# Water-cooled spindle motor for small CNC routers

## Who needs it and why
- Small workshops cut wood, plastics and light metals for hours at a time.
- They need a compact motor that carries the cutter itself and runs at full power all day.
- Volume: 3,000 a year.

## What it must fit
- **Clamp:** the router's split clamp, for an 80 mm h7 casing. It is 80 mm tall and needs 40 mm of height setting. The spindle is drawn through it, so nothing may stand outside 80 mm.
- **Cutters:** ER11 collets to ISO 15488, shanks up to 6 mm. Supply one collet for 3.175 mm.
- **Inverter:** 1.5 kW, three-phase, 220 V, up to 400 Hz, 7 A. It has no input for a position sensor.
- **Water:** two 8 x 5 mm hoses at the top. The pump gives 3 L/min at 0.5 bar.
- **Cable:** it unplugs at the spindle. The casing is earthed through it.

## Targets
- 1.5 kW at the cutter, continuous, at 20,000 rpm or more.
- Cutting forces at the collet's face: 150 N sideways, 200 N plunging, 50 N pulling.
- Run-out at the collet's seat: 0.01 mm at most.
- Length over everything, hose fittings included: 300 mm at most.
- Collet's face at least 35 mm below the full-diameter casing, for spanners and dust shoe.
- Mass: 4.5 kg at most, as the router's vertical axis carries it.
- Water side tight at 3 bar.
- IP54, working nose down in dust.
- No greasing in service. A workshop can replace the bearings.

## Design

## A motor that turns at the inverter's full frequency

At 400 Hz a two-pole field turns at 24,000 rpm. A four-pole field turns at 12,000 and misses the speed target, so two poles it is. The inverter has no sensor input, which favours an induction motor: it starts on a plain frequency ramp. I expect about 4% slip at full load, so some 23,000 rpm, to be tested.

Torque at that speed is 1,500 W / 2,409 rad/s = 0.62 N m. A rotor of 29.4 x 60 mm has a volume of 41 cm³, so the shear at its surface is 0.62 / (2 x 41 cm³) = 7.6 kPa, modest for a water-cooled machine.

## Sharing 80 mm between iron and water

From the inside out: a 0.3 mm air gap, a stator of 30 mm bore and 60 mm outside, at least 3 mm of body wall, the water channels, and a 2 mm sleeve ground to 80 mm. The stator has 12 slots with 36 conductors each of 0.85 mm wire. At 5.5 A that is 5.5 / 0.567 = 9.7 A/mm², which needs the water close by.

One alternative is a thick body with long drillings. Six 5 mm holes over the same 106 mm would wet about 10,000 mm², and every turn would need a cross-drilling and a plug. Six milled channels under a sleeve wet about 16,000 mm² on their floors alone. Notches through the ribs, at alternate ends, lead the water to and fro. An even number of channels brings inlet and outlet to the same end.

Each channel is two 12 mm lanes round an island, so that the clamp doesn't press on an unsupported 30 mm span. At 3 bar the water adds 0.3 MPa x 38 / 2 = 6 MPa to the sleeve's hoop stress. The larger share, from its shrink grip on a jacket swollen by anodising and stator, has to be worked out before release. With an estimated 300 W of heat, 3 L/min warms by 300 / (0.05 x 4,186) = 1.4 K.

## Steel or aluminium for the body

In steel the body would weigh 1.77 kg and the spindle 5.1 kg, 0.6 kg too much. In aluminium the body weighs 0.58 kg. But it also holds the rear bearing, which slides in a seat with 0.01 mm of play. Warmed by 30 K, an aluminium seat would open 0.009 mm more than the bearing, nearly doubling that play. So the bearing sits in a steel bush, shrunk into the body against a shoulder. A thin bush would open with the aluminium. This one is 45.9 mm wide, takes in the lead hole, and opens only about 0.003 mm as the grip round it eases. It weighs 0.14 kg: 5.1 - 1.77 + 0.58 + 0.14 = 4.05 kg.

Stator and bush each have 0.06 mm of shrink grip. Warmed by 30 K together with the body, they lose 0.02 mm and keep 0.04 mm. At the 100 °C that lets the stator in, the bush still keeps about 0.015 mm. The front housing's spigot gains 0.02 mm of play when warm, but its four screws hold it where it was centred.

Where water touches the body, it is anodised 0.02 mm thick and sealed, since bare aluminium would corrode beside the stainless sleeve. The dry seats of sleeve, stator, bush and front housing are masked, as they carry the earth.

## Holding the cutter while the shaft grows

The shaft needs an M14 x 0.75 nose thread and flats for a 14 mm spanner, so its nose is 15.7 mm. The front bearings go on over this nose. A 15 mm bore won't pass, so they are 7003 angular contact bearings, 17 x 35 x 10.

Two sit in tandem in front and push against the housing's shoulder. One 7000 sits at the rear. With 150 N at the collet's face, the front pair carries 150 x 202 / 146 = 208 N. Bending peaks at 150 N x 56 mm = 8.4 N m. Even at the 16.5 mm grinding relief that is only 19 MPa. Tripled for the notch it is 57 MPa, against some 400 MPa that tempered 42CrMo4 stands in rotating bending.

Fixing both ends would be simpler. But a shaft 30 K warmer than its casing grows 0.05 mm between the bearings, which would take the preload away. So the rear outer ring slides, pushed by four nested wave washers of 40 N each. Their 160 N outlasts the 50 N pull by 110 N. A 200 N plunge brings the front pair to 360 N, against a static rating of several kilonewtons. If a cutter snatches harder, the spring spacer's hub stops the shaft after 0.2 mm.

The shaft is 42CrMo4 with a hardened nose, since collets wear the taper. Taper, journals and shoulders are ground in one holding, for run-out.

## Dust at 24,000 rpm

A rubbing lip on the 15.7 mm nose would run at 20 m/s, dry and in dust. Instead the seal ring and locknut turn inside steps of the front cover, with 0.2 mm of radial gap. The end gaps are 0.5 mm, more than the 0.2 mm the shaft can be pulled, so nothing rubs.

## The rotor's cage

A cast aluminium cage is the obvious choice, but our die caster runs only A380, which conducts too poorly. Sixteen copper bars of 2.8 mm, silver-brazed into two copper rings, need no casting tool. An even number of bars keeps the field from pulling to one side.

## Wires and water behind one cap

The two ports lie on one side of the rear cap and the phase leads opposite. Each port is sealed by an O-ring of 1.5 mm cord in a 1.15 mm recess, a 23% squeeze. The four-pin socket sits in the middle, and its leads have 80 mm free so that it can be soldered outside the cap. The earth screw goes 7.7 mm into the steel bush, which sits in the body's bare metal, so the stator's earth doesn't depend on the anodised cap.

## Making 3,000 a year

Body, bush, housing, covers, cap, shaft and nuts are turned from bar, then milled or drilled. Nothing needs a mould. The body's jacket, front bores and front face are finish-turned in one holding. After anodising, the bush is shrunk in and the rear bearing's seat is ground in it, set true to the front bores. Stator and rotor laminations are stamped from 0.35 mm electrical steel and interlocked. The sleeve is 304 stainless tube, shrunk on and ground outside last, so that the clamping face runs true to the bores.

Bearings, wave washers, collet, O-rings, screws, hose fittings and socket are bought.

## Order of assembly

1. Shrink the bush into the body and grind the rear bearing's seat. Wind and varnish the stator. Shrink it into the body at 100 °C, leads first.
2. When the body is cold, fit lead sleeving, jacket O-rings and warm sleeve. Leak test, then grind the outside.
3. Braze the cage, shrink the rotor on the shaft, grind and balance.
4. Put front housing, bearing pair, seal ring and locknut on the shaft. Slide the group through the stator: the 29.4 mm rotor passes the 30 mm bore. Fit the front cover.
5. Add wave washers, spacer, rear bearing, shaft bolt, rear cover and earth lead.
6. Screw on the cap with its fittings, then solder and fit the socket. Collet and nut go on last.

## Check against the brief

- **Clamp:** met. The sleeve is 141.6 mm long against the 120 needed, and the hose nuts stay within a 37.3 mm radius.
- **Cutters:** met. The bore behind the taper is 7.2 mm, for shanks up to 6 mm.
- **Inverter:** 5.5 A estimated against 7 A; to be tested.
- **Hoses, plug and earth:** met by layout. Earth continuity is to be tested.
- **Power and speed:** to be tested at full load.
- **Cutting forces:** met for shaft stress, preload and the plunge's static load. Bearing life and the first bending speed, estimated above 36,000 rpm, are to be tested.
- **Run-out:** to be tested.
- **Length:** met, 264 mm against 300.
- **Nose:** met, 41 mm below the full-diameter casing as the collet seats, and 39 mm with the collet fully shut, against 35.
- **Mass:** met, 4.1 kg against 4.5.
- **Water:** flow at 0.5 bar and tightness at 3 bar are to be tested. The jacket's own leak test comes before the cap goes on, so it doesn't cover the port O-rings. How long the body's anodising lasts in water beside the stainless sleeve is to be tested.
- **IP54:** to be tested. The labyrinth has no contact seal, and the cap's joint with the body no gasket. If dust or splashes get past, the front cover needs an air purge and the joint a sealant.
- **Service:** greased for life; how long the grease lasts is to be tested. Replacing the bearings is met by layout: two jacking screws push the front group out, but the socket must first be unsoldered and the water joint opened.

Two limits go in the handbook: the spindle may turn only clockwise, seen from the rear, and its water needs a corrosion inhibitor made for aluminium.

design.py (build123d, millimetres) builds the pieces and their assembly, and ends with product, the parts list, where each made piece names the folder of its shop programs. Its other words: bodies: what moves as one, the first standing still; joins: how the copies of a body hold; joints: a tree, each at 0 in the pose drawn; after: joints that move first; stops: copies that meet at the end of a range; order: each copy with the way it comes from, and how far; show: about six seconds of the product at work; stands: false if it is held, hung or bolted down; mounted: what a wall, door or bench holds; comes_out: pulls right out; along: threaded on before the wire is fixed; part_of: the larger machine; in_place: wound, tied or threaded where it sits; yearly: how many are made in a year; spec: the ratings, loads, sizes and flows of such a product; harnesses: wires and cables with their ends, holds and runs, cut to length. Part 1 of 2:

FILE: design.py
"""Water-cooled router spindle: 80 mm, 1.5 kW, 24,000 rpm, ER11.

Each piece is drawn about the z axis, nose toward -z, water ports toward +x.
A turned outline is a list of (diameter, z) or (diameter, z, chamfer), from front to rear.
"""
from math import cos, dist, radians, sin, tan

from build123d import *


# Casing
CASE_D, CASE_L = 80, 188  # h7, for a standard 80 mm spindle clamp
FLANGE_L, CAP_L = 18, 28
BODY_L = CASE_L - FLANGE_L - CAP_L
BOLT_CIRCLE = 69  # M4 screws of flange and cap
CLEARANCE = {2.5: 2.9, 3: 3.4, 4: 4.5}  # screw holes
SLIP = 0.03  # play of a centring spigot
ROLL = 32

# Bearings: bore, outside, width, ball, number of balls
FRONT_BORE, FRONT_D, FRONT_W, *_ = FRONT_BEARING = (17, 35, 10, 5.2, 13)  # 7003C
REAR_BORE, REAR_D, REAR_W, *_ = REAR_BEARING = (10, 26, 8, 4.6, 10)  # 7000C
FRONT_JOURNAL, REAR_JOURNAL, REAR_SEAT = FRONT_BORE + 0.005, REAR_BORE + 0.005, REAR_D + 0.01  # k5, k5, and G5 to slide
WAVE_D, WAVE_BORE, WAVE_T, WAVE_H = 25.6, 21.4, 0.3, 1.4  # 3.2 high when free, 40 N as fitted
WAVES = 4  # nested: 160 N keeps the front pair seated against the cutter's pull
SPRING_H = WAVE_H + (WAVES - 1) * WAVE_T
RELIEF_W, RELIEF_DEPTH = 1.6, 0.25  # run-out for the grinding wheel at a shoulder

# Places along the axis, from the flange's front face
NUT_AT, COVER_AT = -41, -6.5
PAIR_AT = 5
SHOULDER_AT = PAIR_AT + 2 * FRONT_W
CORE_AT, CORE_L = 50, 60
REAR_AT = 157
CAP_AT = CASE_L - CAP_L

# Collet: ER11 to ISO 15488
ER_D, ER_TAPER, ER_SEAT = 11, 8, 30
COLLET_D, COLLET_L, COLLET_FACE, COLLET_HEAD = 11.5, 18, 8.6, 11.2
GROOVE_D, GROOVE_AT, GROOVE_W, GAUGE_AT = 9.5, 2.5, 2, 6.3
SHANK_D = 3.175  # 1/8 inch cutter
BACK_BORE_D, BACK_BORE_L = 4.5, 7
SLIT_W, SLIT_WEB, SLIT_CUTS, SLIT_TURN = 0.4, 2.2, 3, 13


def taper_d(depth):
    """Diameter of the ER taper at this depth under the mouth."""
    return ER_D - 2 * depth * tan(radians(ER_TAPER))


def seat_z(d):
    """Where the collet's front cone has this diameter."""
    return (d - COLLET_FACE) / 2 / tan(radians(ER_SEAT))


COLLET_BACK = GROOVE_AT + GROOVE_W
COLLET_CONE = [(taper_d(z - GAUGE_AT), z) for z in (COLLET_BACK, COLLET_L)]
COLLET_NOSE = [(COLLET_FACE, 0), (COLLET_HEAD, seat_z(COLLET_HEAD)), (COLLET_HEAD, GROOVE_AT)]

# Collet nut
NOSE_THREAD, NOSE_PITCH, NOSE_THREAD_L = 14, 0.75, 10.5  # ER11
NUT_D, NUT_L, NUT_FACE, NUT_CONE_L, NUT_MOUTH = 23, 16, 16, 2.5, 9
HEX_AF, HEX_L, HEX_TURN = 21, 8, 20  # for an ISO 272 spanner
LIP_D, LIP_OFFSET = 11, 0.5  # the collet's head snaps past this off-centre lip, which draws it out
LIP_AT, LIP_END = 3.1, 3.9  # clear of the collet's shoulder and the shaft's nose when the collet is shut
RECESS_D, RECESS_AT = 12.8, 2.3  # room for hooking the collet in
NUT_RELIEF_D, NUT_THREAD_AT = 14.3, 5.4
TRIM_D, TRIM_R = 2, 9  # a hole in the rear face balances the lip
TRIM_L = (LIP_D / TRIM_D) ** 2 * (LIP_END - LIP_AT) * LIP_OFFSET / TRIM_R
NUT_OUTSIDE = [(NUT_FACE, 0), (NUT_D, NUT_CONE_L), (NUT_D, NUT_L, 1)]
NUT_SEAT = [(NUT_MOUTH, seat_z(NUT_MOUTH)), (COLLET_FACE + 2 * RECESS_AT * tan(radians(ER_SEAT)), RECESS_AT)]

# Shaft
NOSE_D, NOSE_AT = 15.7, NUT_AT + GAUGE_AT  # under the root of the locknut's thread
FLATS_AF, FLATS_AT, FLATS_L, FLATS_TURN = 14, -16.5, 8, 40
SOCKET_D, SOCKET_L = 7.2, 28  # room for the cutter's shank
TAPER_L = (ER_D - SOCKET_D) / 2 / tan(radians(ER_TAPER))
LOCK_PITCH, LOCKNUT_AT = 1, -4  # M17 x 1
COLLAR_D, ROTOR_BORE, ROTOR_GRIP, TAIL_D = 20, 16, 0.03, 14
TAIL_END = REAR_AT + REAR_W - 0.5  # short of the bearing's face, so that the bolt clamps the ring
UNDERCUT_W, JOURNAL_AT = 2, 2.6
NOSE_END, LOCK_END = NOSE_AT + NOSE_THREAD_L, JOURNAL_AT - RELIEF_W  # where the two threads end
UNDERCUTS = [(12.8, NOSE_END, NOSE_END + UNDERCUT_W), (15.6, LOCK_END, JOURNAL_AT)]  # diameter, from and to, behind each thread
RELIEFS = [(FRONT_BORE - 2 * RELIEF_DEPTH, SHOULDER_AT - RELIEF_W, SHOULDER_AT), (ROTOR_BORE - 2 * RELIEF_DEPTH, CORE_AT, CORE_AT + RELIEF_W),
           (REAR_BORE - 2 * RELIEF_DEPTH, REAR_AT, REAR_AT + RELIEF_W)]
LEAD_IN = [(FRONT_BORE - 0.4, JOURNAL_AT), (FRONT_JOURNAL, JOURNAL_AT + 0.6)]  # for the bearings
SHAFT_FRONT = [(NOSE_THREAD, NOSE_AT, 0.6), (NOSE_THREAD, NOSE_END + UNDERCUT_W), (NOSE_D, NOSE_END + UNDERCUT_W, 0.3), (NOSE_D, LOCKNUT_AT),
               (FRONT_BORE, LOCKNUT_AT + 0.5), (FRONT_BORE, LOCK_END), *LEAD_IN, (FRONT_JOURNAL, SHOULDER_AT), (COLLAR_D, SHOULDER_AT, 0.2)]
SHAFT_REAR = [(COLLAR_D, CORE_AT, 0.2), (ROTOR_BORE + ROTOR_GRIP, CORE_AT), (ROTOR_BORE + ROTOR_GRIP, CORE_AT + CORE_L),
              (TAIL_D, CORE_AT + CORE_L + 3), (TAIL_D, REAR_AT, 0.2), (REAR_JOURNAL, REAR_AT), (REAR_JOURNAL, TAIL_END, 0.4)]

# Labyrinth and shaft bolt
GAP, END_GAP = 0.2, 0.5
RING_D, RING_L, RING_HUB, RING_DISC_L = 30.6, 3, 22, 2.2
LOCKNUT_D, LOCKNUT_AF, LOCKNUT_FLATS_L = 26, 22, 4
RING_AT = PAIR_AT - RING_L
LOCKNUT_L = RING_AT - LOCKNUT_AT
RING_OUTSIDE = [(RING_D, 0), (RING_D, RING_DISC_L), (RING_HUB, RING_DISC_L), (RING_HUB, RING_L)]
RING_BORE = [(FRONT_BORE + SLIP, 0), (FRONT_BORE + SLIP, RING_L, 0.2)]
LOCKNUT_OUTSIDE = [(LOCKNUT_D, 0, 0.3), (LOCKNUT_D, LOCKNUT_L)]
BOLT_THREAD, BOLT_PITCH, BOLT_L, BOLT_TAP_L = 6, 1, 10, 12  # M6, left hand
BOLT_D, BOLT_HEAD_L, BOLT_AF, BOLT_FLATS_L, BOLT_NECK = 14, 4.5, 10, 3.5, 4.6
BOLT_OUTSIDE = [(BOLT_THREAD, -BOLT_L, 0.7), (BOLT_THREAD, 0), (BOLT_D, 0, 0.2), (BOLT_D, BOLT_HEAD_L, 0.3)]

# Spring spacer: it keeps the grease in the rear bearing, and its hub stops a pulled shaft before the labyrinth rubs
SPACER_D, SPACER_T, STOP_GAP = REAR_D - 0.1, 2, 0.2
SPACER_HUB, SPACER_HUB_L, GREASE_D, GREASE_L = WAVE_BORE - 0.2, SPRING_H - STOP_GAP, 20.5, 1
SPACER_L = SPACER_HUB_L + SPACER_T
SPACER_OUTSIDE = [(SPACER_HUB, 0, 0.2), (SPACER_HUB, SPACER_HUB_L), (SPACER_D, SPACER_HUB_L), (SPACER_D, SPACER_L)]
SPACER_BORE = [(TAIL_D + 2 * GAP, 0), (TAIL_D + 2 * GAP, SPACER_L - GREASE_L), (GREASE_D, SPACER_L - GREASE_L), (GREASE_D, SPACER_L)]

# Front cover
COVER_D, COVER_CIRCLE, COVER_SINK_D, COVER_SINK = 58.5, 48, 6.5, 4
COVER_GAP = 0.4  # under the rim, so that the spigot clamps the outer rings
COVER_OUTSIDE = [(COVER_D, COVER_AT, 0.5), (COVER_D, -COVER_GAP), (FRONT_D - SLIP, -COVER_GAP), (FRONT_D - SLIP, PAIR_AT, 0.2)]
COVER_BORE = [(NOSE_D + 2 * GAP, COVER_AT, 1), (NOSE_D + 2 * GAP, LOCKNUT_AT - END_GAP),
              (LOCKNUT_D + 2 * GAP, LOCKNUT_AT - END_GAP), (LOCKNUT_D + 2 * GAP, RING_AT - END_GAP),
              (RING_D + 2 * GAP, RING_AT - END_GAP), (RING_D + 2 * GAP, PAIR_AT)]

# Front bearing housing
SINK_D, FLANGE_SINK, CAP_SINK = 8, 6, 4.5  # counterbores of the M4 screws
JACK_THREAD = 5
SPIGOT_D, SPIGOT_END, HUB_D, HOUSING_L, ABUTMENT_D = 62, 23, 44, 29, 29
HOUSING_OUTSIDE = [(CASE_D, 0, 0.6), (CASE_D, FLANGE_L, 0.2), (SPIGOT_D - SLIP, FLANGE_L), (SPIGOT_D - SLIP, SPIGOT_END, 0.5),
                   (HUB_D, SPIGOT_END), (HUB_D, HOUSING_L, 0.5)]
HOUSING_BORE = [(FRONT_D, 0, 0.5), (FRONT_D, SHOULDER_AT), (ABUTMENT_D, SHOULDER_AT), (ABUTMENT_D, SHOULDER_AT + 1.5),
                (COLLAR_D + 2 * GAP, SHOULDER_AT + 1.5), (COLLAR_D + 2 * GAP, HOUSING_L)]

# Stator and rotor
STATOR_D, STATOR_BORE, STATOR_GRIP, AIR_GAP = 60, 30, 0.06, 0.3  # the grip loses 0.02 when core and body warm by 30 K
SLOTS, SLOT_FROM, SLOT_TO, SLOT_MOUTH, SLOT_R, TOOTH_W = 12, 16, 24, 2, 1.5, 3.2
LINER_T, CUFF_L, WEDGE_T, WEDGE_LAP = 0.25, 2, 0.5, 3  # the wedge's legs lap inside the liner
COIL_D, COIL_BORE, COIL_L, COIL_GAP = 54, 34, 15, 3  # the winding's ends
ROTOR_D = STATOR_BORE - 2 * AIR_GAP
# The cage is brazed from copper, as the die caster runs only A380, which conducts too poorly
BARS, BAR_CIRCLE, BAR_D, BAR_HOLE = 16, 25.2, 2.8, 2.85  # an even number, so that the field doesn't pull to one side
END_RING_D, END_RING_BORE, END_RING_L = 29.2, 20.6, 6
BAR_L = CORE_L + 2 * END_RING_L + 1

# Body and water jacket, from the body's front face
JACKET_D, JACKET_GRIP = 76, 0.04  # the body's anodising adds 0.02 between the O-rings
RIM_D, RIM_L = 78, 2  # stop for the sleeve
SEAL_D, SEAL_CORD, SEAL_W, SEAL_AT = 73, 2, 3, 14.5
CHANNELS, CHANNEL_W, CHANNEL_FLOOR, CHANNEL_AT = 6, 30, 33, 18
LANE_W = 12  # each channel is two lanes round an island that carries the sleeve
NOTCH_R, NOTCH_W, NOTCH_AT = 25, 14, 26
WATER_D, RISER_AT, PORT_L = 5, 21, 24
SEAT_D, SEAT_PLAY, SEAT_L, SEAT_CIRCLE, LEAD_HOLE = 46, 0.1, 6, 36, 6  # the bush's boss round the rear bearing
BUSH_D, BUSH_GRIP = SEAT_D - SEAT_PLAY, 0.06  # steel, and wide enough to take in the lead hole
MOUTH_L, STOP_D, STOP_END, POCKET_D, POCKET_END, TAIL_HOLE = 7, 58, 113, 44, 132, 16  # the pocket's end is the bush's shoulder
STATOR_END, SPRING_AT = CORE_AT + CORE_L - FLANGE_L, REAR_AT - SPACER_T - SPRING_H - FLANGE_L
BODY_OUTSIDE = [(RIM_D, 0, 0.3), (RIM_D, RIM_L), (JACKET_D + JACKET_GRIP, RIM_L), (JACKET_D + JACKET_GRIP, BODY_L, 0.5)]
BODY_BORE = [(SPIGOT_D, 0, 0.5), (SPIGOT_D, MOUTH_L), (STATOR_D, MOUTH_L + 3), (STATOR_D, STATOR_END),
             (STOP_D, STATOR_END), (STOP_D, STOP_END), (POCKET_D, STOP_END)]
BODY_POCKET = [(POCKET_D, POCKET_END), (BUSH_D - BUSH_GRIP, POCKET_END), (BUSH_D - BUSH_GRIP, BODY_L, 0.5)]
BUSH_OUTSIDE = [(BUSH_D, POCKET_END, 0.3), (BUSH_D, BODY_L + SEAT_L, 0.4)]
BUSH_BORE = [(TAIL_HOLE, POCKET_END), (TAIL_HOLE, SPRING_AT), (REAR_SEAT, SPRING_AT), (REAR_SEAT, BODY_L + SEAT_L, 0.4)]
FRONT_SEAM, REAR_SEAM = 0.1, 0.3  # at the sleeve's ends, so that flange and cap seat on the body
SLEEVE_L, SLEEVE_STOP = BODY_L - FRONT_SEAM - REAR_SEAM, RIM_L - FRONT_SEAM
SLEEVE_OUTSIDE = [(CASE_D, 0, 0.2), (CASE_D, SLEEVE_L, 0.2)]  # ground to size on the body
SLEEVE_BORE = [(RIM_D + 0.4, 0), (RIM_D + 0.4, SLEEVE_STOP), (JACKET_D + 1.2, SLEEVE_STOP),
               (JACKET_D, SLEEVE_STOP + 2), (JACKET_D, SLEEVE_L, 0.5)]  # the stop, then a lead-in for the O-rings
TAPPED = {2.5: (6, 7.5), 3: (9, 11), 4: (9.5, 11.5)}  # blind screw holes: depth of thread and of drilling

# Rear bearing cover
LID_D, LID_L, LID_RECESS_D, LID_RECESS_L = 45, 7, 18, 5
LID_LEAD_HOLE = LEAD_HOLE + 0.5  # slips over the lead sleeving
LID_OUTSIDE = [(LID_D, 0, 0.3), (LID_D, LID_L, 0.5)]
LID_BORE = [(LID_RECESS_D, 0), (LID_RECESS_D, LID_RECESS_L), (0, LID_RECESS_L), (0, LID_L)]

# Rear cap, from its front face
BOSS_D, BOSS_L = 43, 4
ROOM_L, SOCKET_HOLE = 22, 18  # wiring space
FUNNEL, HOLE_EDGE = 1.5, 0.5  # chamfers of the socket's hole, over which the leads slide
PORT_R, PORT_ANGLE = 30, 26
PORT_THREAD, PORT_PITCH, PORT_TAP_L = 8, 1, 10  # M8 x 1
PORT_SEAL, PORT_CORD, PORT_RECESS_D, PORT_RECESS_L = 6, 1.5, 8.9, 1.15  # the recess grips its ring
CAP_OUTSIDE = [(CASE_D, 0, 0.2), (CASE_D, CAP_L, 0.5), (BOSS_D, CAP_L), (BOSS_D, CAP_L + BOSS_L, 0.3)]
CAP_BORE = [(SEAT_D, 0, 0.5), (SEAT_D, ROOM_L), (SOCKET_HOLE, ROOM_L, FUNNEL), (SOCKET_HOLE, CAP_L + BOSS_L, HOLE_EDGE)]

# Socket and hose fittings
PLATE_W, PLATE_T, PLATE_PITCH, GASKET_T, GASKET_FREE = 30, 2, 23, 1.5, 1.75
SHELL_D, SHELL_L, SHELL_BORE, SHELL_BACK, INSERT_D = 20, 14.5, 18, 5, 15.6
PIN_D, PIN_R, PIN_FROM, PIN_TO = 2, 4.2, -10, 13.5
CUP_D, CUP_L = 1.5, 4  # solder cup in each pin's tail
STUD_L, WASHER_T, HOSE_THREAD, HOSE_D, HOSE_NUT_AT = 9, 1, 10, 8, 22

# Wiring
WIRE, WIRE_D, AMPS = "1 mm2 PTFE 600 V", 1.8, 5.5  # etched, so that varnish and silicone take on it
PHASES, EARTH_PIN = {1: ("U", "brown"), 2: ("V", "black"), 3: ("W", "grey")}, 4  # the socket's pins
LEAD_EXIT = (-19, 0)  # where the leads are laced into the coil end, in front of their hole
SLEEVING_BORE, SLEEVING_L, SLEEVING_PROUD, SEALANT_DEPTH = 4.6, 40, 0.5, 2
SHRINK_D, SHRINK_L = 2.8, 8  # over each solder cup and the end of its lead
EARTH_THREAD, EARTH_ANGLE, TOOTHED_BORE, TOOTHED_T, LUG_T, LUG_TURN = 4, 60, 4.3, 0.5, 0.8, 200
LOOP_L = 80  # free lead in the cap: the socket is soldered outside, and the phases go taut before the earth
PHASE_LOOP = [(18, 215, 6), (18, 270, 6), (16, 340, 5.5), (10, 30, 3)]  # radius, angle and height over the rear cover
EARTH_LOOP = [(12, 180, 1), (12, 270, 1), (13, 0, 1), (12, 60, 1.5)]  # inside and under the phases, the same way round


def circle(diameter, angles):
    """Points on a circle about the axis."""
    return [(diameter / 2 * cos(radians(a)), diameter / 2 * sin(radians(a))) for a in angles]


FLANGE_HOLES = circle(BOLT_CIRCLE, range(0, 360, 90))
JACK_HOLES = circle(BOLT_CIRCLE, (-45, 135))
COVER_HOLES = circle(COVER_CIRCLE, range(45, 360, 90))
CAP_HOLES = circle(BOLT_CIRCLE, range(45, 360, 90))
PORTS = circle(2 * PORT_R, (PORT_ANGLE, -PORT_ANGLE))
LID_HOLES = circle(SEAT_CIRCLE, range(0, 360, 120))
BAR_HOLES = circle(BAR_CIRCLE, [k * 360 / BARS for k in range(BARS)])
LEAD_WAY = (-SEAT_CIRCLE / 2, 0)
EARTH_HOLE = circle(SEAT_CIRCLE, [EARTH_ANGLE])[0]
PLATE_HOLES = [(x * PLATE_PITCH / 2, y * PLATE_PITCH / 2) for x, y in ((1, 1), (-1, 1), (-1, -1), (1, -1))]
PINS = circle(2 * PIN_R, range(180, 540, 90))  # U, V, W, earth
CHANNEL_L = BODY_L - 2 * CHANNEL_AT
CHANNEL_STEP = 360 / CHANNELS
CHANNEL_ANGLES = [(k + 0.5) * CHANNEL_STEP for k in range(CHANNELS)]
FRONT_NOTCHES = [k * CHANNEL_STEP for k in range(1, CHANNELS, 2)]
REAR_NOTCHES = [k * CHANNEL_STEP for k in range(2, CHANNELS, 2)]  # the rib between the ports stays whole
RISER_OFFSET = PORT_R * sin(radians(CHANNEL_ANGLES[0] - PORT_ANGLE))
RISERS = {CHANNEL_ANGLES[0]: -RISER_OFFSET, CHANNEL_ANGLES[-1]: RISER_OFFSET}
RISER_L = CHANNEL_FLOOR - PORT_R + 1
BASE = (Align.CENTER, Align.CENTER, Align.MIN)
TOP = (Align.CENTER, Align.CENTER, Align.MAX)


def chamfered(outline):
    """A closed outline as (radius, z) points, with its chamfers cut."""
    corners = [(p[0] / 2, p[1]) for p in outline]
    points = []
    for k, (corner, given) in enumerate(zip(corners, outline)):
        if len(given) == 2:
            points.append(corner)
            continue
        for other in (corners[k - 1], corners[(k + 1) % len(corners)]):
            points.append(tuple(a + (b - a) * given[2] / dist(corner, other) for a, b in zip(corner, other)))
    return points


def section(outside, bore=None):
    """Half section of a turned piece, solid if it has no bore."""
    bore = bore or [(0, outside[0][1]), (0, outside[-1][1])]
    with BuildSketch(Plane.XZ) as half:
        Polygon(*chamfered(bore + outside[::-1]), align=None)
    return half.sketch


def tube(outside, inside, start, end):
    """Half section of a plain ring."""
    return section([(outside, start), (outside, end)], [(inside, start), (inside, end)])


def on_face(z, points, front=False):
    """Places for holes in a face that looks to the rear, or to the front."""
    return [Location((x, y, z), (180 if front else 0, 0, 0)) for x, y in points]


def spanner_flats(across, length, count):
    """What the cutter takes away to leave flats, from z = 0 up."""
    with BuildPart() as waste:
        with PolarLocations(across / 2, count):
            Box(across, across, length, align=(Align.MIN, Align.CENTER, Align.MIN))
    return waste.part


def make_sleeve():
    with BuildPart() as sleeve:
        revolve(section(SLEEVE_OUTSIDE, SLEEVE_BORE), Axis.Z)
    return sleeve.part


def make_body():
    with BuildPart() as body:
        revolve(section(BODY_OUTSIDE, BODY_BORE + BODY_POCKET), Axis.Z)
        for z in (SEAL_AT, BODY_L - SEAL_AT):
            revolve(tube(CASE_D, SEAL_D, z - SEAL_W / 2, z + SEAL_W / 2), Axis.Z, mode=Mode.SUBTRACT)
        for angle in CHANNEL_ANGLES:
            floor = Plane(Rot(0, 0, angle) * Plane.YZ.offset(CHANNEL_FLOOR).location)
            with BuildSketch(floor):
                with Locations((0, BODY_L / 2)):
                    RectangleRounded(CHANNEL_W, CHANNEL_L, LANE_W / 2)
                    Rectangle(CHANNEL_W - 2 * LANE_W, CHANNEL_L - 2 * LANE_W, mode=Mode.SUBTRACT)
            extrude(amount=JACKET_D, mode=Mode.SUBTRACT)
            if angle in RISERS:  # joins the first and the last channel to their ports
                with Locations(floor.location * Pos(RISERS[angle], BODY_L - RISER_AT)):
                    Hole(WATER_D / 2, RISER_L)
        for z, ribs in ((NOTCH_AT, FRONT_NOTCHES), (BODY_L - NOTCH_AT, REAR_NOTCHES)):  # the water crosses the ribs at alternate ends
            with Locations(*on_face(z, circle(2 * (CHANNEL_FLOOR + NOTCH_R), ribs))):
                Cylinder(NOTCH_R, NOTCH_W, mode=Mode.SUBTRACT)
        with Locations(*on_face(BODY_L, PORTS)):
            Hole(WATER_D / 2, PORT_L)
        with Locations(*on_face(0, FLANGE_HOLES, front=True), *on_face(BODY_L, CAP_HOLES)):
            Hole(4 / 2, TAPPED[4][1])
    return body.part


def make_rear_bush():
    with BuildPart() as bush:
        revolve(section(BUSH_OUTSIDE, BUSH_BORE), Axis.Z)
        with Locations(*on_face(BODY_L + SEAT_L, [EARTH_HOLE])):
            Hole(4 / 2, TAPPED[4][1])
        with Locations(*on_face(BODY_L + SEAT_L, LID_HOLES)):
            Hole(3 / 2, TAPPED[3][1])
        with Locations(*on_face(BODY_L + SEAT_L, [LEAD_WAY])):
            Hole(LEAD_HOLE / 2)
    return bush.part


def make_front_housing():
    with BuildPart() as housing:
        revolve(section(HOUSING_OUTSIDE, HOUSING_BORE), Axis.Z)
        revolve(tube(FRONT_D + 2 * RELIEF_DEPTH, ABUTMENT_D, SHOULDER_AT - RELIEF_W, SHOULDER_AT), Axis.Z, mode=Mode.SUBTRACT)
        with Locations(*on_face(0, FLANGE_HOLES, front=True)):
            CounterBoreHole(CLEARANCE[4] / 2, SINK_D / 2, FLANGE_SINK)
        with Locations(*on_face(0, JACK_HOLES, front=True)):  # jacking screws push the flange off the body
            Hole(JACK_THREAD / 2)
        with Locations(*on_face(0, COVER_HOLES, front=True)):
            Hole(3 / 2, TAPPED[3][1])
    return housing.part


def make_front_cover():
    with BuildPart() as cover:
        revolve(section(COVER_OUTSIDE, COVER_BORE), Axis.Z)
        with Locations(*on_face(COVER_AT, COVER_HOLES, front=True)):
            CounterBoreHole(CLEARANCE[3] / 2, COVER_SINK_D / 2, COVER_SINK)
    return cover.part


def make_rear_cover():
    with BuildPart() as cover:
        revolve(section(LID_OUTSIDE, LID_BORE), Axis.Z)
        with Locations(*LID_HOLES):
            Hole(CLEARANCE[3] / 2)
        with Locations(EARTH_HOLE):
            Hole(CLEARANCE[EARTH_THREAD] / 2)
        with Locations(LEAD_WAY):
            Hole(LID_LEAD_HOLE / 2)
    return cover.part


def make_rear_cap():
    with BuildPart() as cap:
        revolve(section(CAP_OUTSIDE, CAP_BORE), Axis.Z)
        with Locations(*on_face(CAP_L, CAP_HOLES)):
            CounterBoreHole(CLEARANCE[4] / 2, SINK_D / 2, CAP_SINK)
        with Locations(*on_face(CAP_L, PORTS)):
            CounterBoreHole(WATER_D / 2, PORT_THREAD / 2, PORT_TAP_L + 2 * PORT_PITCH)
        with Locations(*on_face(0, PORTS, front=True)):
            Hole(PORT_RECESS_D / 2, PORT_RECESS_L)
        with Locations(*on_face(CAP_L + BOSS_L, PLATE_HOLES)):
            Hole(2.5 / 2, TAPPED[2.5][1])
    return cap.part


def make_shaft():
    socket = [(ER_D, NOSE_AT), (SOCKET_D, NOSE_AT + TAPER_L), (SOCKET_D, NOSE_AT + SOCKET_L), (0, NOSE_AT + SOCKET_L), (0, TAIL_END)]
    with BuildPart() as shaft:
        revolve(section(SHAFT_FRONT + SHAFT_REAR, socket), Axis.Z)
        for d, start, end in UNDERCUTS + RELIEFS:
            revolve(tube(CASE_D, d, start, end), Axis.Z, mode=Mode.SUBTRACT)
        with Locations((0, 0, FLATS_AT)):
            add(spanner_flats(FLATS_AF, FLATS_L, 2), mode=Mode.SUBTRACT)
        with Locations((0, 0, TAIL_END)):
            CounterSinkHole(BOLT_THREAD / 2, BOLT_THREAD / 2 + 0.5, BOLT_TAP_L + 3 * BOLT_PITCH, 60)
    return shaft.part


def make_seal_ring():
    with BuildPart() as ring:
        revolve(section(RING_OUTSIDE, RING_BORE), Axis.Z)
    return ring.part


def make_spring_spacer():
    with BuildPart() as spacer:
        revolve(section(SPACER_OUTSIDE, SPACER_BORE), Axis.Z)
    return spacer.part


def make_locknut():
    with BuildPart() as nut:
        revolve(section(LOCKNUT_OUTSIDE), Axis.Z)
        Hole(FRONT_BORE / 2)
        add(spanner_flats(LOCKNUT_AF, LOCKNUT_FLATS_L, 2), mode=Mode.SUBTRACT)
    return nut.part


def make_shaft_bolt():
    with BuildPart() as bolt:
        revolve(section(BOLT_OUTSIDE), Axis.Z)
        revolve(tube(BOLT_D, BOLT_NECK, -UNDERCUT_W, 0), Axis.Z, mode=Mode.SUBTRACT)
        with Locations((0, 0, BOLT_HEAD_L - BOLT_FLATS_L)):
            add(spanner_flats(BOLT_AF, BOLT_FLATS_L, 2), mode=Mode.SUBTRACT)
    return bolt.part


def make_collet_nut():
    bore = [(NUT_MOUTH, 0), *NUT_SEAT, (RECESS_D, RECESS_AT), (RECESS_D, LIP_AT), (NUT_MOUTH, LIP_AT), (NUT_MOUTH, LIP_END),
            (NUT_RELIEF_D, LIP_END), (NUT_RELIEF_D, NUT_THREAD_AT), (NOSE_THREAD, NUT_THREAD_AT), (NOSE_THREAD, NUT_L)]
    with BuildPart() as nut:
        revolve(section(NUT_OUTSIDE, bore), Axis.Z)
        with Locations((LIP_OFFSET, 0, LIP_AT)):
            Cylinder(LIP_D / 2, LIP_END - LIP_AT, align=BASE, mode=Mode.SUBTRACT)
        with Locations((-TRIM_R, 0, NUT_L)):
            Hole(TRIM_D / 2, TRIM_L)
        add(spanner_flats(HEX_AF, HEX_L, 6), mode=Mode.SUBTRACT)
    return nut.part


def slot_half_width(x, inset=0):
    """Half the width of a stator slot at x; the teeth between the slots are parallel."""
    half_pitch = radians(180 / SLOTS)
    return x * tan(half_pitch) - (TOOTH_W / 2 + inset) / cos(half_pitch)


def slot(start, inset=0):
    """A stator slot along +x from start, or the room that lies inset from its walls."""
    side = [(x, slot_half_width(x, inset)) for x in (SLOT_TO - inset, start)]
    with BuildSketch() as room:
        Polygon(*side, *[(x, -y) for x, y in side[::-1]], align=None)
        fillet(room.vertices().group_by(Axis.X)[-1], SLOT_R - inset)
    return room.sketch


def wedge_outline():
    """A U of polyester across the slot's mouth."""
    back, tip = SLOT_FROM + WEDGE_T, SLOT_FROM + WEDGE_LAP
    side = [(x, slot_half_width(x, inset)) for x, inset in ((SLOT_FROM, LINER_T), (tip, LINER_T), (tip, LINER_T + WEDGE_T), (back, LINER_T + WEDGE_T))]
    return [(x, -y) for x, y in side] + side[::-1]


def make_stator_core(stock=0):
    with BuildPart() as core:
        with BuildSketch():
            Circle((STATOR_D + STATOR_GRIP + stock) / 2)
            Circle((STATOR_BORE - stock) / 2, mode=Mode.SUBTRACT)
            with PolarLocations(0, SLOTS):
                add(slot(SLOT_FROM), mode=Mode.SUBTRACT)
                Rectangle(SLOT_FROM, SLOT_MOUTH, align=(Align.MIN, Align.CENTER), mode=Mode.SUBTRACT)
        extrude(amount=CORE_L)
    return core.part


def make_slot_liner():
    with BuildPart() as liner:
        with BuildSketch(Plane.XY.offset(-CUFF_L)):
            add(slot(SLOT_FROM))
            add(slot(SLOT_FROM, LINER_T), mode=Mode.SUBTRACT)
        extrude(amount=CORE_L + 2 * CUFF_L)
    return liner.part


def make_slot_wedge():
    with BuildPart() as wedge:
        with BuildSketch(Plane.XY.offset(-CUFF_L)):
            Polygon(*wedge_outline(), align=None)
        extrude(amount=CORE_L + 2 * CUFF_L)
    return wedge.part


def make_winding():
    """Three phases in star, two poles; drawn as the room that the wire and the phase paper in its ends fill"""
    with BuildPart() as winding:
        with BuildSketch(Plane.XZ):
            with Locations(((COIL_D + COIL_BORE) / 4, CORE_L / 2)), GridLocations(0, CORE_L + 2 * COIL_GAP + COIL_L, 1, 2):
                RectangleRounded((COIL_D - COIL_BORE) / 2, COIL_L, 2)
        revolve(axis=Axis.Z)
        with BuildSketch(Plane.XY.offset(-COIL_GAP - COIL_L / 2)):
            with PolarLocations(0, SLOTS):
                add(slot(SLOT_FROM + WEDGE_T, LINER_T + WEDGE_T))
                add(slot(SLOT_FROM + WEDGE_LAP, LINER_T))
        extrude(amount=CORE_L + 2 * COIL_GAP + COIL_L)
    return winding.part


def make_rotor_core(stock=0):
    with BuildPart() as core:
        with BuildSketch():
            Circle((ROTOR_D + stock) / 2)
            Circle((ROTOR_BORE - stock) / 2, mode=Mode.SUBTRACT)
            with Locations(*BAR_HOLES):
                Circle(BAR_HOLE / 2, mode=Mode.SUBTRACT)
        extrude(amount=CORE_L)
    return core.part


def make_cage_bar():
    with BuildPart() as bar:
        Cylinder(BAR_D / 2, BAR_L)
    return bar.part


def make_cage_ring():
    with BuildPart() as ring:
        revolve(tube(END_RING_D, END_RING_BORE, 0, END_RING_L), Axis.Z)
        with Locations(*BAR_HOLES):
            Hole(BAR_HOLE / 2)
    return ring.part


# Bought parts

def make_collet():
    outside = COLLET_NOSE + [(GROOVE_D, GROOVE_AT), (GROOVE_D, COLLET_BACK)] + COLLET_CONE
    with BuildPart() as collet:
        revolve(section(outside), Axis.Z)
        with Locations((0, 0, COLLET_L)):
            CounterBoreHole(SHANK_D / 2, BACK_BORE_D / 2, BACK_BORE_L)
        for z, turn in ((-SLIT_WEB, 0), (SLIT_WEB, 90)):  # six slits from the front, six between them from the rear
            with Locations((0, 0, z)), PolarLocations(0, SLIT_CUTS, turn):
                Box(2 * COLLET_D, SLIT_W, COLLET_L, align=BASE, mode=Mode.SUBTRACT)
    return collet.part


def make_outer_ring(bore, outside, width, ball, balls):
    """Angular contact bearing: the outer ring's thick face lies on z = 0."""
    mean = (bore + outside) / 2
    inside = [(mean + 0.4 * ball, 0), (mean + 0.4 * ball, width / 2), (mean + 0.94 * ball, width / 2), (mean + 0.94 * ball, width)]
    with BuildPart() as ring:
        revolve(section([(outside, 0, 0.3), (outside, width, 0.3)], inside), Axis.Z)
        with Locations((0, 0, width / 2)):
            Torus(mean / 2, 0.52 * ball, mode=Mode.SUBTRACT)
    return ring.part


def make_inner_ring(bore, outside, width, ball, balls):
    """With its balls and their cage as one solid"""
    mean = (bore + outside) / 2
    with BuildPart() as ring:
        revolve(section([(mean - 0.6 * ball, 0), (mean - 0.6 * ball, width)], [(bore, 0, 0.3), (bore, width, 0.3)]), Axis.Z)
        revolve(tube(mean + 0.24 * ball, mean - 0.24 * ball, 0.1 * width, 0.9 * width), Axis.Z)
        with Locations((0, 0, width / 2)), PolarLocations(mean / 2, balls):
            Sphere(ball / 2)
    return ring.part


def make_wave_washer():
    rise = (WAVE_H - WAVE_T) / 2
    angles = range(0, 360, 10)
    rims = [Edge.make_spline([(x, y, rise + rise * cos(radians(3 * a))) for (x, y), a in zip(circle(d, angles), angles)], periodic=True)
            for d in (WAVE_BORE, WAVE_D)]
    with BuildPart() as washer:
        extrude(Face.make_surface_from_curves(*rims), amount=WAVE_T, dir=(0, 0, 1))
    return washer.part


def make_o_ring(bore, cord):
    with BuildPart() as ring:
        Torus((bore + cord) / 2, cord / 2)
    return ring.part


def make_socket_screw(d, length):
    """ISO 4762."""
    head, key = {3: (5.5, 2.5), 4: (7, 3)}[d]
    with BuildPart() as screw:
        revolve(section([(d, -length, 0.12 * d), (d, 0), (head, 0), (head, d, 0.1 * d)]), Axis.Z)
        with BuildSketch(Plane.XY.offset(d)):
            RegularPolygon(key / 2, 6, major_radius=False)
        extrude(amount=-0.55 * d, mode=Mode.SUBTRACT)
    return screw.part


def make_pan_screw(d, length):
    """ISO 7045."""
    head, high = {2.5: (5, 2.1), 3: (5.6, 2.4), 4: (8, 3.1)}[d]
    with BuildPart() as screw:
        revolve(section([(d, -length, 0.12 * d), (d, 0), (head, 0), (head, high)]), Axis.Z)
        fillet(screw.edges().group_by(Axis.Z)[-1], high / 2)
        with Locations((0, 0, high)), PolarLocations(0, 2, angular_range=180):
            Box(0.55 * head, 0.22 * d, 0.6 * high, align=TOP, mode=Mode.SUBTRACT)
    return screw.part


def make_toothed_washer():
    """DIN 6797 A, pressed flat."""
    with BuildPart() as washer:
        with BuildSketch():
            Circle(4)
            Circle(TOOTHED_BORE / 2, mode=Mode.SUBTRACT)
            with PolarLocations(4, 8):
                Rectangle(2, 1.2, mode=Mode.SUBTRACT)
        extrude(amount=TOOTHED_T)
    return washer.part


def make_lead_sleeving():
    with BuildPart() as sleeving:
        revolve(tube(LEAD_HOLE, SLEEVING_BORE, 0, SLEEVING_L), Axis.Z)
    return sleeving.part


def make_shrink_sleeve():
    with BuildPart() as sleeve:
        revolve(tube(SHRINK_D, PIN_D, -SHRINK_L, 0), Axis.Z)
    return sleeve.part


def socket_plate():
    with BuildSketch() as plate:
        RectangleRounded(PLATE_W, PLATE_W, 3)
        Circle(SOCKET_HOLE / 2, mode=Mode.SUBTRACT)
        with Locations(*PLATE_HOLES):
            Circle(CLEARANCE[2.5] / 2, mode=Mode.SUBTRACT)
    return plate.sketch


def make_socket_gasket():
    with BuildPart() as gasket:
        extrude(socket_plate(), amount=GASKET_FREE)
    return gasket.part


def make_socket_shell():  # its M20 x 1 thread for the plug is drawn plain
    outside = [(SOCKET_HOLE - 0.4, -SHELL_BACK), (SOCKET_HOLE - 0.4, 0), (SHELL_D + 1, 0), (SHELL_D + 1, 5), (SHELL_D, 5), (SHELL_D, SHELL_L, 0.4)]
    bore = [(INSERT_D, -SHELL_BACK), (INSERT_D, SHELL_BACK), (SHELL_BORE, SHELL_BACK), (SHELL_BORE, SHELL_L)]
    with BuildPart() as shell:
        revolve(section(outside, bore), Axis.Z)
        extrude(socket_plate(), amount=PLATE_T)
        with Locations((SHELL_BORE / 2 - 0.4, 0, SHELL_BACK)):  # key for the plug
            Box(1.2, 2, SHELL_L - SHELL_BACK - 1, align=BASE)
    return shell.part


def make_socket_insert():
    with BuildPart() as insert:
        revolve(section([(INSERT_D, -SHELL_BACK), (INSERT_D, SHELL_BACK), (SHELL_BORE, SHELL_BACK), (SHELL_BORE, SHELL_BACK + 1)]), Axis.Z)
        with Locations((SHELL_BORE / 2 - 0.4, 0, SHELL_BACK)):
            Box(1.2, 2, 1, align=BASE, mode=Mode.SUBTRACT)
        with Locations(*PINS):
            Hole(PIN_D / 2)
    return insert.part


def make_socket_pin():
    with BuildPart() as pin:
        revolve(section([(PIN_D, PIN_FROM), (PIN_D, PIN_TO, 0.5)]), Axis.Z)
        with Locations(Pos(0, 0, PIN_FROM) * FLIP):
            Hole(CUP_D / 2, CUP_L)
    return pin.part


def make_sealing_ring():
    with BuildPart() as ring:
        revolve(tube(11.5, 8.2, 0, WASHER_T), Axis.Z)
    return ring.part


def make_hose_fitting():
    outside = [(PORT_THREAD, -STUD_L, 0.5), (PORT_THREAD, 0), (13.6, 0, 0.8), (13.6, 9, 0.8), (HOSE_THREAD, 9), (HOSE_THREAD, 11),
               (13.6, 11, 0.8), (13.6, 16, 0.8), (HOSE_THREAD, 16), (HOSE_THREAD, 27), (5.6, 27), (5.6, 29), (6.6, 29), (5.4, 31.5)]
    with BuildPart() as fitting:
        revolve(section(outside), Axis.Z)
        add(spanner_flats(12, 16, 6), mode=Mode.SUBTRACT)
        Hole(4.5 / 2)
    return fitting.part


def make_hose_nut():
    bore = [(HOSE_THREAD, 0), (HOSE_THREAD, 9), (HOSE_D, 10), (HOSE_D, 12)]
    with BuildPart() as nut:
        revolve(section([(14.6, 0, 0.8), (14.6, 7), (11, 12)], bore), Axis.Z)
        add(spanner_flats(13, 12, 6), mode=Mode.SUBTRACT)
    return nut.part


SOCKET_AT = CASE_L + BOSS_L + GASKET_T
LID_AT = CAP_AT + SEAT_L
FLOOR_AT = LID_AT + LID_L  # of the wiring space
LUG_AT = FLOOR_AT + TOOTHED_T
SLEEVING_AT = FLOOR_AT + SLEEVING_PROUD - SLEEVING_L
FRAME = Pos(0, 0, CASE_D / 2) * Rot(-90, 0, 0) * Rot(0, 0, ROLL)
FLIP = Rot(180, 0, 0)


def at(z, xy=(0, 0), turn=0):
    """A place in the product, z along the spindle from the flange's front face."""
    return FRAME * Pos(*xy, z) * Rot(0, 0, turn)

if __name__ == "__main__":
    front_outer, front_inner = make_outer_ring(*FRONT_BEARING), make_inner_ring(*FRONT_BEARING)
    jacket_ring, port_ring = make_o_ring(SEAL_D, SEAL_CORD), make_o_ring(PORT_SEAL, PORT_CORD)
    liner, wedge, wave, pin = make_slot_liner(), make_slot_wedge(), make_wave_washer(), make_socket_pin()
    bar, cage_ring, shrink = make_cage_bar(), make_cage_ring(), make_shrink_sleeve()
    fitting, hose_nut, sealing_ring = make_hose_fitting(), make_hose_nut(), make_sealing_ring()
    flange_screw, cap_screw, cover_screw = make_socket_screw(4, 20), make_socket_screw(4, 30), make_socket_screw(3, 10)
    lid_screw, socket_screw = make_pan_screw(3, 12), make_pan_screw(2.5, 8)
    pair = [at(z) * FLIP for z in (SHOULDER_AT, SHOULDER_AT - FRONT_W)]  # in tandem, thick faces to the rear
    slots = [at(CORE_AT, turn=k * 360 / SLOTS) for k in range(SLOTS)]
    assembly = Compound(children=[
        at(FLANGE_L) * make_body(),  # Body-1
        at(FLANGE_L) * make_rear_bush(),  # Rear bush-1
        at(FLANGE_L + FRONT_SEAM) * make_sleeve(),  # Sleeve-1
        *[at(z) * jacket_ring for z in (FLANGE_L + SEAL_AT, CAP_AT - SEAL_AT)],  # Jacket O-ring
        at(CORE_AT) * make_stator_core(),  # Stator core-1
        *[place * liner for place in slots],  # Slot liner
        *[place * wedge for place in slots],  # Slot wedge
        at(CORE_AT) * make_winding(),  # Winding-1
        at(0, turn=FLATS_TURN) * make_shaft(),  # Shaft-1
        at(CORE_AT) * make_rotor_core(),  # Rotor core-1
        *[at(CORE_AT + CORE_L / 2, xy) * bar for xy in BAR_HOLES],  # Cage bar
        *[place * cage_ring for place in (at(CORE_AT) * FLIP, at(CORE_AT + CORE_L))],  # Cage ring
        at(0) * make_front_housing(),  # Front housing-1
        *[place * front_outer for place in pair],  # Front bearing outer ring
        *[place * front_inner for place in pair],  # Front bearing inner ring
        at(RING_AT) * make_seal_ring(),  # Seal ring-1
        at(LOCKNUT_AT) * make_locknut(),  # Locknut-1
        *[at(FLANGE_SINK, xy) * FLIP * flange_screw for xy in FLANGE_HOLES],  # Flange screw
        at(0) * make_front_cover(),  # Front cover-1
        *[at(COVER_AT + COVER_SINK, xy) * FLIP * cover_screw for xy in COVER_HOLES],  # Cover screw
        *[at(FLANGE_L + SPRING_AT + k * WAVE_T) * wave for k in range(WAVES)],  # Wave washer
        at(REAR_AT - SPACER_L) * make_spring_spacer(),  # Spring spacer-1
        at(REAR_AT) * make_outer_ring(*REAR_BEARING),  # Rear bearing outer ring-1
        at(REAR_AT) * make_inner_ring(*REAR_BEARING),  # Rear bearing inner ring-1
        at(REAR_AT + REAR_W) * make_shaft_bolt(),  # Shaft bolt-1
        at(LID_AT) * make_rear_cover(),  # Rear cover-1
        *[at(FLOOR_AT, xy) * lid_screw for xy in LID_HOLES],  # Rear cover screw
        at(SLEEVING_AT, LEAD_WAY) * make_lead_sleeving(),  # Lead sleeving-1
        at(CAP_AT) * make_rear_cap(),  # Rear cap-1
        *[at(CAP_AT + PORT_RECESS_L / 2, xy) * port_ring for xy in PORTS],  # Port O-ring
        *[at(CASE_L - CAP_SINK, xy) * cap_screw for xy in CAP_HOLES],  # Cap screw
        at(FLOOR_AT, EARTH_HOLE) * make_toothed_washer(),  # Toothed washer-1
        at(LUG_AT + LUG_T, EARTH_HOLE) * make_pan_screw(EARTH_THREAD, 16),  # Earth screw-1
        at(SOCKET_AT - (GASKET_T + GASKET_FREE) / 2) * make_socket_gasket(),  # Socket gasket-1
        at(SOCKET_AT) * make_socket_shell(),  # Socket shell-1
        at(SOCKET_AT) * make_socket_insert(),  # Socket insert-1
        *[at(SOCKET_AT, xy) * pin for xy in PINS],  # Socket pin
        *[at(SOCKET_AT - SHELL_BACK, xy) * shrink for xy in PINS],  # Shrink sleeve
        *[at(SOCKET_AT + PLATE_T, xy) * socket_screw for xy in PLATE_HOLES],  # Socket screw
        *[at(CASE_L, xy) * sealing_ring for xy in PORTS],  # Sealing ring
        *[at(CASE_L + WASHER_T, xy) * fitting for xy in PORTS],  # Hose fitting
        *[at(CASE_L + WASHER_T + HOSE_NUT_AT, xy) * hose_nut for xy in PORTS],  # Hose nut
        at(NUT_AT, turn=SLIT_TURN) * make_collet(),  # Collet-1
        at(NUT_AT, turn=HEX_TURN) * make_collet_nut(),  # Collet nut-1
    ])


def point(z, xy=(0, 0)):
    return list(at(z, xy).position)


def made(folder, material, finish, **more):
    return {"folder": folder, "material": material, "finish": finish, **more}


def bought(name, material, finish, **more):
    return {"bought": name, "material": material, "finish": finish, **more}


def thread(male, d, pitch, start, end):
    return {"male": male, "d": d, "pitch": pitch, "from": [0, 0, start], "to": [0, 0, end]}


def copies(name, count):
    return [f"{name}-{k + 1}" for k in range(count)]


def put(names, way, travel):
    return {"put": names, "from": way, "travel": travel}


def sideways(angle):
    """A direction square to the spindle, at this angle from the ports."""
    return list(at(0, turn=angle).x_axis.direction)


def in_cap(loop):
    """The points of a service loop in the wiring space."""
    return [point(FLOOR_AT + height, *circle(2 * radius, [angle])) for radius, angle, height in loop]


def cups(pins):
    """The end of a harness that is soldered into these pins of the socket."""
    return {"on": "Socket insert-1", "by": "solder", "at": point(CUPS_AT), "out": FRONT, "amps": SOCKET_AMPS,
            "pins": {str(pin): point(CUPS_AT, PINS[pin - 1]) for pin in pins}}


FRONT, REAR = [0, -1, 0], [0, 1, 0]
PAIR = "angular contact bearing 7003, 17 x 35 x 10, 15 deg, P4"
SINGLE = "angular contact bearing 7000, 10 x 26 x 8, 15 deg, P4"
SOCKET_AMPS = 10
SOCKET = f"aviation connector, 20 mm square-flange panel socket, 4 pins, 500 V, {SOCKET_AMPS} A"
FITTING = "hose fitting M8x1 with union nut, for 8 x 5 hose"
LINERS, WEDGES = copies("Slot liner", SLOTS), copies("Slot wedge", SLOTS)
CAGE_BARS, CAGE_RINGS = copies("Cage bar", BARS), copies("Cage ring", 2)
SOCKET_PINS, SHRINKS = copies("Socket pin", len(PINS)), copies("Shrink sleeve", len(PINS))
COIL_END, SEALANT_AT, CUPS_AT = CORE_AT + CORE_L + COIL_GAP + COIL_L, FLOOR_AT - SEALANT_DEPTH, SOCKET_AT + PIN_FROM
HOOK_IN = [[0, LIP_AT - GROOVE_AT, 0], list(at(0, turn=HEX_TURN).x_axis.direction * LIP_OFFSET), [0, 20, 0]]

product = {
    "name": "Water-cooled CNC spindle motor, 80 mm, 1.5 kW, ER11",
    "yearly": 3000,
    "pieces": {
        "Body": made("body", "aluminium 6061-T6", "aluminium"),
        "Rear bush": made("rear_bush", "steel C45", "steel"),
        "Sleeve": made("sleeve", "stainless steel 304", "stainless steel"),
        "Front housing": made("front_housing", "steel C45", "steel"),
        "Front cover": made("front_cover", "aluminium 6061-T6", "aluminium"),
        "Rear cover": made("rear_cover", "aluminium 6061-T6", "aluminium"),
        "Rear cap": made("rear_cap", "aluminium 6061-T6", "aluminium"),
        "Shaft": made("shaft", "alloy steel 42CrMo4", "ground steel", threads=[
            thread(True, NOSE_THREAD, NOSE_PITCH, NOSE_AT, NOSE_END),
            thread(True, FRONT_BORE, LOCK_PITCH, LOCKNUT_AT, LOCK_END),
            thread(False, BOLT_THREAD, BOLT_PITCH, TAIL_END, TAIL_END - BOLT_TAP_L)]),  # this one is left hand
        "Seal ring": made("seal_ring", "steel C45", "steel"),
        "Spring spacer": made("spring_spacer", "steel C45", "steel"),
        "Locknut": made("locknut", "steel C45", "blackened steel", threads=[thread(False, FRONT_BORE, LOCK_PITCH, 0, LOCKNUT_L)]),
        "Shaft bolt": made("shaft_bolt", "steel C45", "blackened steel",
                           threads=[thread(True, BOLT_THREAD, BOLT_PITCH, -BOLT_L, -UNDERCUT_W)]),  # left hand
        "Collet nut": made("collet_nut", "alloy steel 42CrMo4", "blackened steel", threads=[thread(False, NOSE_THREAD, NOSE_PITCH, NUT_THREAD_AT, NUT_L)]),
        "Stator core": made("stator_core", "electrical steel M270-35A", "dark steel"),
        "Slot liner": made("slot_liner", "polyester film", "white plastic"),
        "Slot wedge": made("slot_wedge", "PET", "white plastic"),
        "Winding": made("winding", "copper winding", "copper"),
        "Rotor core": made("rotor_core", "electrical steel M270-35A", "steel"),
        "Cage bar": made("cage_bar", "copper ETP", "copper"),
        "Cage ring": made("cage_ring", "copper ETP", "copper"),
        "Collet": bought("spring collet ER11, ISO 15488, for 3.175 shank", "spring steel", "ground steel", grams=6),
        "Front bearing outer ring": bought(PAIR, "bearing steel 100Cr6", "ground steel", grams=18),
        "Front bearing inner ring": bought(PAIR, "bearing steel 100Cr6", "ground steel", grams=22),
        "Rear bearing outer ring": bought(SINGLE, "bearing steel 100Cr6", "ground steel", grams=9),
        "Rear bearing inner ring": bought(SINGLE, "bearing steel 100Cr6", "ground steel", grams=10),
        "Wave washer": bought("wave spring washer for bearing 6000, 25.6 x 21.4 x 0.3, 40 N", "spring steel", "bright steel", grams=0.365, flexible=True),
        "Jacket O-ring": bought("ORING 73x2", "rubber EPDM", "black rubber"),
        "Port O-ring": bought("ORING 6x1.5", "rubber NBR", "black rubber"),
        "Flange screw": {"bought": "ISO4762 M4x20", "finish": "blackened steel"},
        "Cap screw": {"bought": "ISO4762 M4x30", "finish": "blackened steel"},
        "Cover screw": {"bought": "ISO4762 M3x10", "finish": "stainless steel"},
        "Rear cover screw": {"bought": "ISO7045 M3x12"},
        "Socket screw": {"bought": "ISO7045 M2.5x8", "finish": "stainless steel"},
        "Earth screw": {"bought": "ISO7045 M4x16"},
        "Toothed washer": bought("toothed lock washer DIN 6797 A 4.3 x 8 x 0.5", "spring steel", "zinc steel", grams=0.1),
        "Lead sleeving": bought("silicone glass-fibre sleeving, 6 mm", "silicone", "#e8dfb8 rubber", grams=0.7),
        "Shrink sleeve": bought("heat-shrink tubing 3.2 / 1.6, 8 long, 600 V, 125 C", "polyolefin", "black plastic", grams=0.03),
        "Socket gasket": bought("flange gasket for 20 mm panel socket", "rubber NBR", "black rubber", grams=1),
        "Socket shell": bought(SOCKET, "zinc alloy, chrome plated", "chrome", grams=19),
        "Socket insert": bought(SOCKET, "phenolic", "#4a2a12 plastic", grams=3),
        "Socket pin": bought(SOCKET, "brass, gold plated", "brass", grams=0.6),
        "Sealing ring": bought("flat sealing ring DIN 7603 8 x 11.5 x 1, copper, for M8", "copper, annealed", "copper", grams=0.45),
        "Hose fitting": bought(FITTING, "brass, nickel plated", "chrome", grams=20,
                               threads=[thread(True, PORT_THREAD, PORT_PITCH, 0, -STUD_L), thread(True, HOSE_THREAD, 1, 18, 27)]),
        "Hose nut": bought(FITTING, "brass, nickel plated", "chrome", grams=6, threads=[thread(False, HOSE_THREAD, 1, 0, 8)]),
    },
    "bodies": {
        "stator": ["Body-1"],
        "rotor": ["Shaft-1", "Rotor core-1", *CAGE_BARS, *CAGE_RINGS, *copies("Front bearing inner ring", 2), "Rear bearing inner ring-1",
                  "Seal ring-1", "Locknut-1", "Shaft bolt-1"],
        "nut": ["Collet nut-1", "Collet-1"],  # the collet travels with the nut but does not turn with it
    },
    "joins": [
        ["Rear bush-1", "Body-1", "press"], ["Sleeve-1", "Body-1", "press"], ["Stator core-1", "Body-1", "press"], ["Rotor core-1", "Shaft-1", "press"],  # shrunk
        *[[bar, ring, "solder"] for bar in CAGE_BARS for ring in CAGE_RINGS],  # silver braze, a ring at a time
        *[[name, "Shaft-1", "press"] for name in (*copies("Front bearing inner ring", 2), "Rear bearing inner ring-1")],
        *[[name, "Stator core-1", "glue"] for name in LINERS + WEDGES],  # impregnating varnish
        *[["Winding-1", name, "glue"] for name in LINERS],  # the same varnish
        ["Locknut-1", "Shaft-1", "glue"], ["Shaft bolt-1", "Shaft-1", "glue"],  # thread-locking compound
        ["Lead sleeving-1", "Rear bush-1", "press"],  # a soft push fit over the leads
        *[[sleeve, pin, "press"] for sleeve, pin in zip(SHRINKS, SOCKET_PINS)],  # shrunk on
        ["Socket insert-1", "Socket shell-1", "press"],  # as bought
        ["Collet-1", "Collet nut-1", "snap"],
    ],
    "joints": [
        {"name": "spin", "type": "hinge", "on": "stator", "moves": "rotor", "at": point(SHOULDER_AT), "axis": FRONT},
        {"name": "unscrew", "type": "screw", "on": "rotor", "moves": "nut", "at": point(NUT_AT), "axis": FRONT, "pitch": NOSE_PITCH,
         "range": [0, 360 * 13], "comes_out": True},  # at 0 the collet seats; it springs shut by 0.5 over 3 more turns
    ],
    "stops": [{"joint": "unscrew", "at": 0, "between": ["Collet-1", "Shaft-1"]}],
    "harnesses": [
        {"name": "Phase leads", "after": "@wound stator",
         "ends": {"winding": {"on": "Winding-1", "by": "lead", "at": point(COIL_END, LEAD_EXIT), "out": REAR, "row": sideways(90), "pitch": WIRE_D},
                  "socket": cups(PHASES)},
         "holds": {"sealant": {"by": "glue", "on": "Lead sleeving-1", "at": point(SEALANT_AT, LEAD_WAY), "along": REAR,
                               "after": "Rear cover-1"}},  # neutral-cure silicone in the sleeving's mouth
         "runs": [["winding", SEALANT_AT - COIL_END, "sealant"],
                  {"via": ["sealant", LOOP_L, *in_cap(PHASE_LOOP), "socket"], "cover": "white sleeve"}],  # soft glass-fibre braid
         "wires": [[net, f"socket.{pin}", f"winding.{pin}", f"{WIRE} {colour}", AMPS] for pin, (net, colour) in PHASES.items()]},
        {"name": "Earth lead", "after": "Earth screw-1",
         "ends": {"lug": {"on": "Earth screw-1", "by": "ring M4", "at": point(LUG_AT, EARTH_HOLE), "out": sideways(LUG_TURN), "row": REAR},
                  "socket": cups([EARTH_PIN])},
         "runs": [["lug", LOOP_L, *in_cap(EARTH_LOOP), "socket"]],
         "wires": [["PE", f"socket.{EARTH_PIN}", "lug.1", f"{WIRE} green-yellow"]]},
    ],
    "order": [
        {"put": ["Body-1"]},
        put(["Rear bush-1"], REAR, 20),  # into the hot body, against its shoulder; the bearing's seat is then ground
        {"group": "wound stator", "steps": [  # the inserter draws coils and wedges in together
            {"put": ["Stator core-1"]}, put(LINERS, FRONT, 70), put(WEDGES, FRONT, 70), {"put": ["Winding-1"], "in_place": "wound"}]},
        put(["@wound stator"], FRONT, 115),  # into the hot body, leads first through their hole; it cools before it takes its seals
        put(["Lead sleeving-1"], REAR, 40),  # over the leads, which it keeps off the hole's edges and the shaft
        put(["Jacket O-ring-1"], FRONT, 20), put(["Jacket O-ring-2"], REAR, 25),
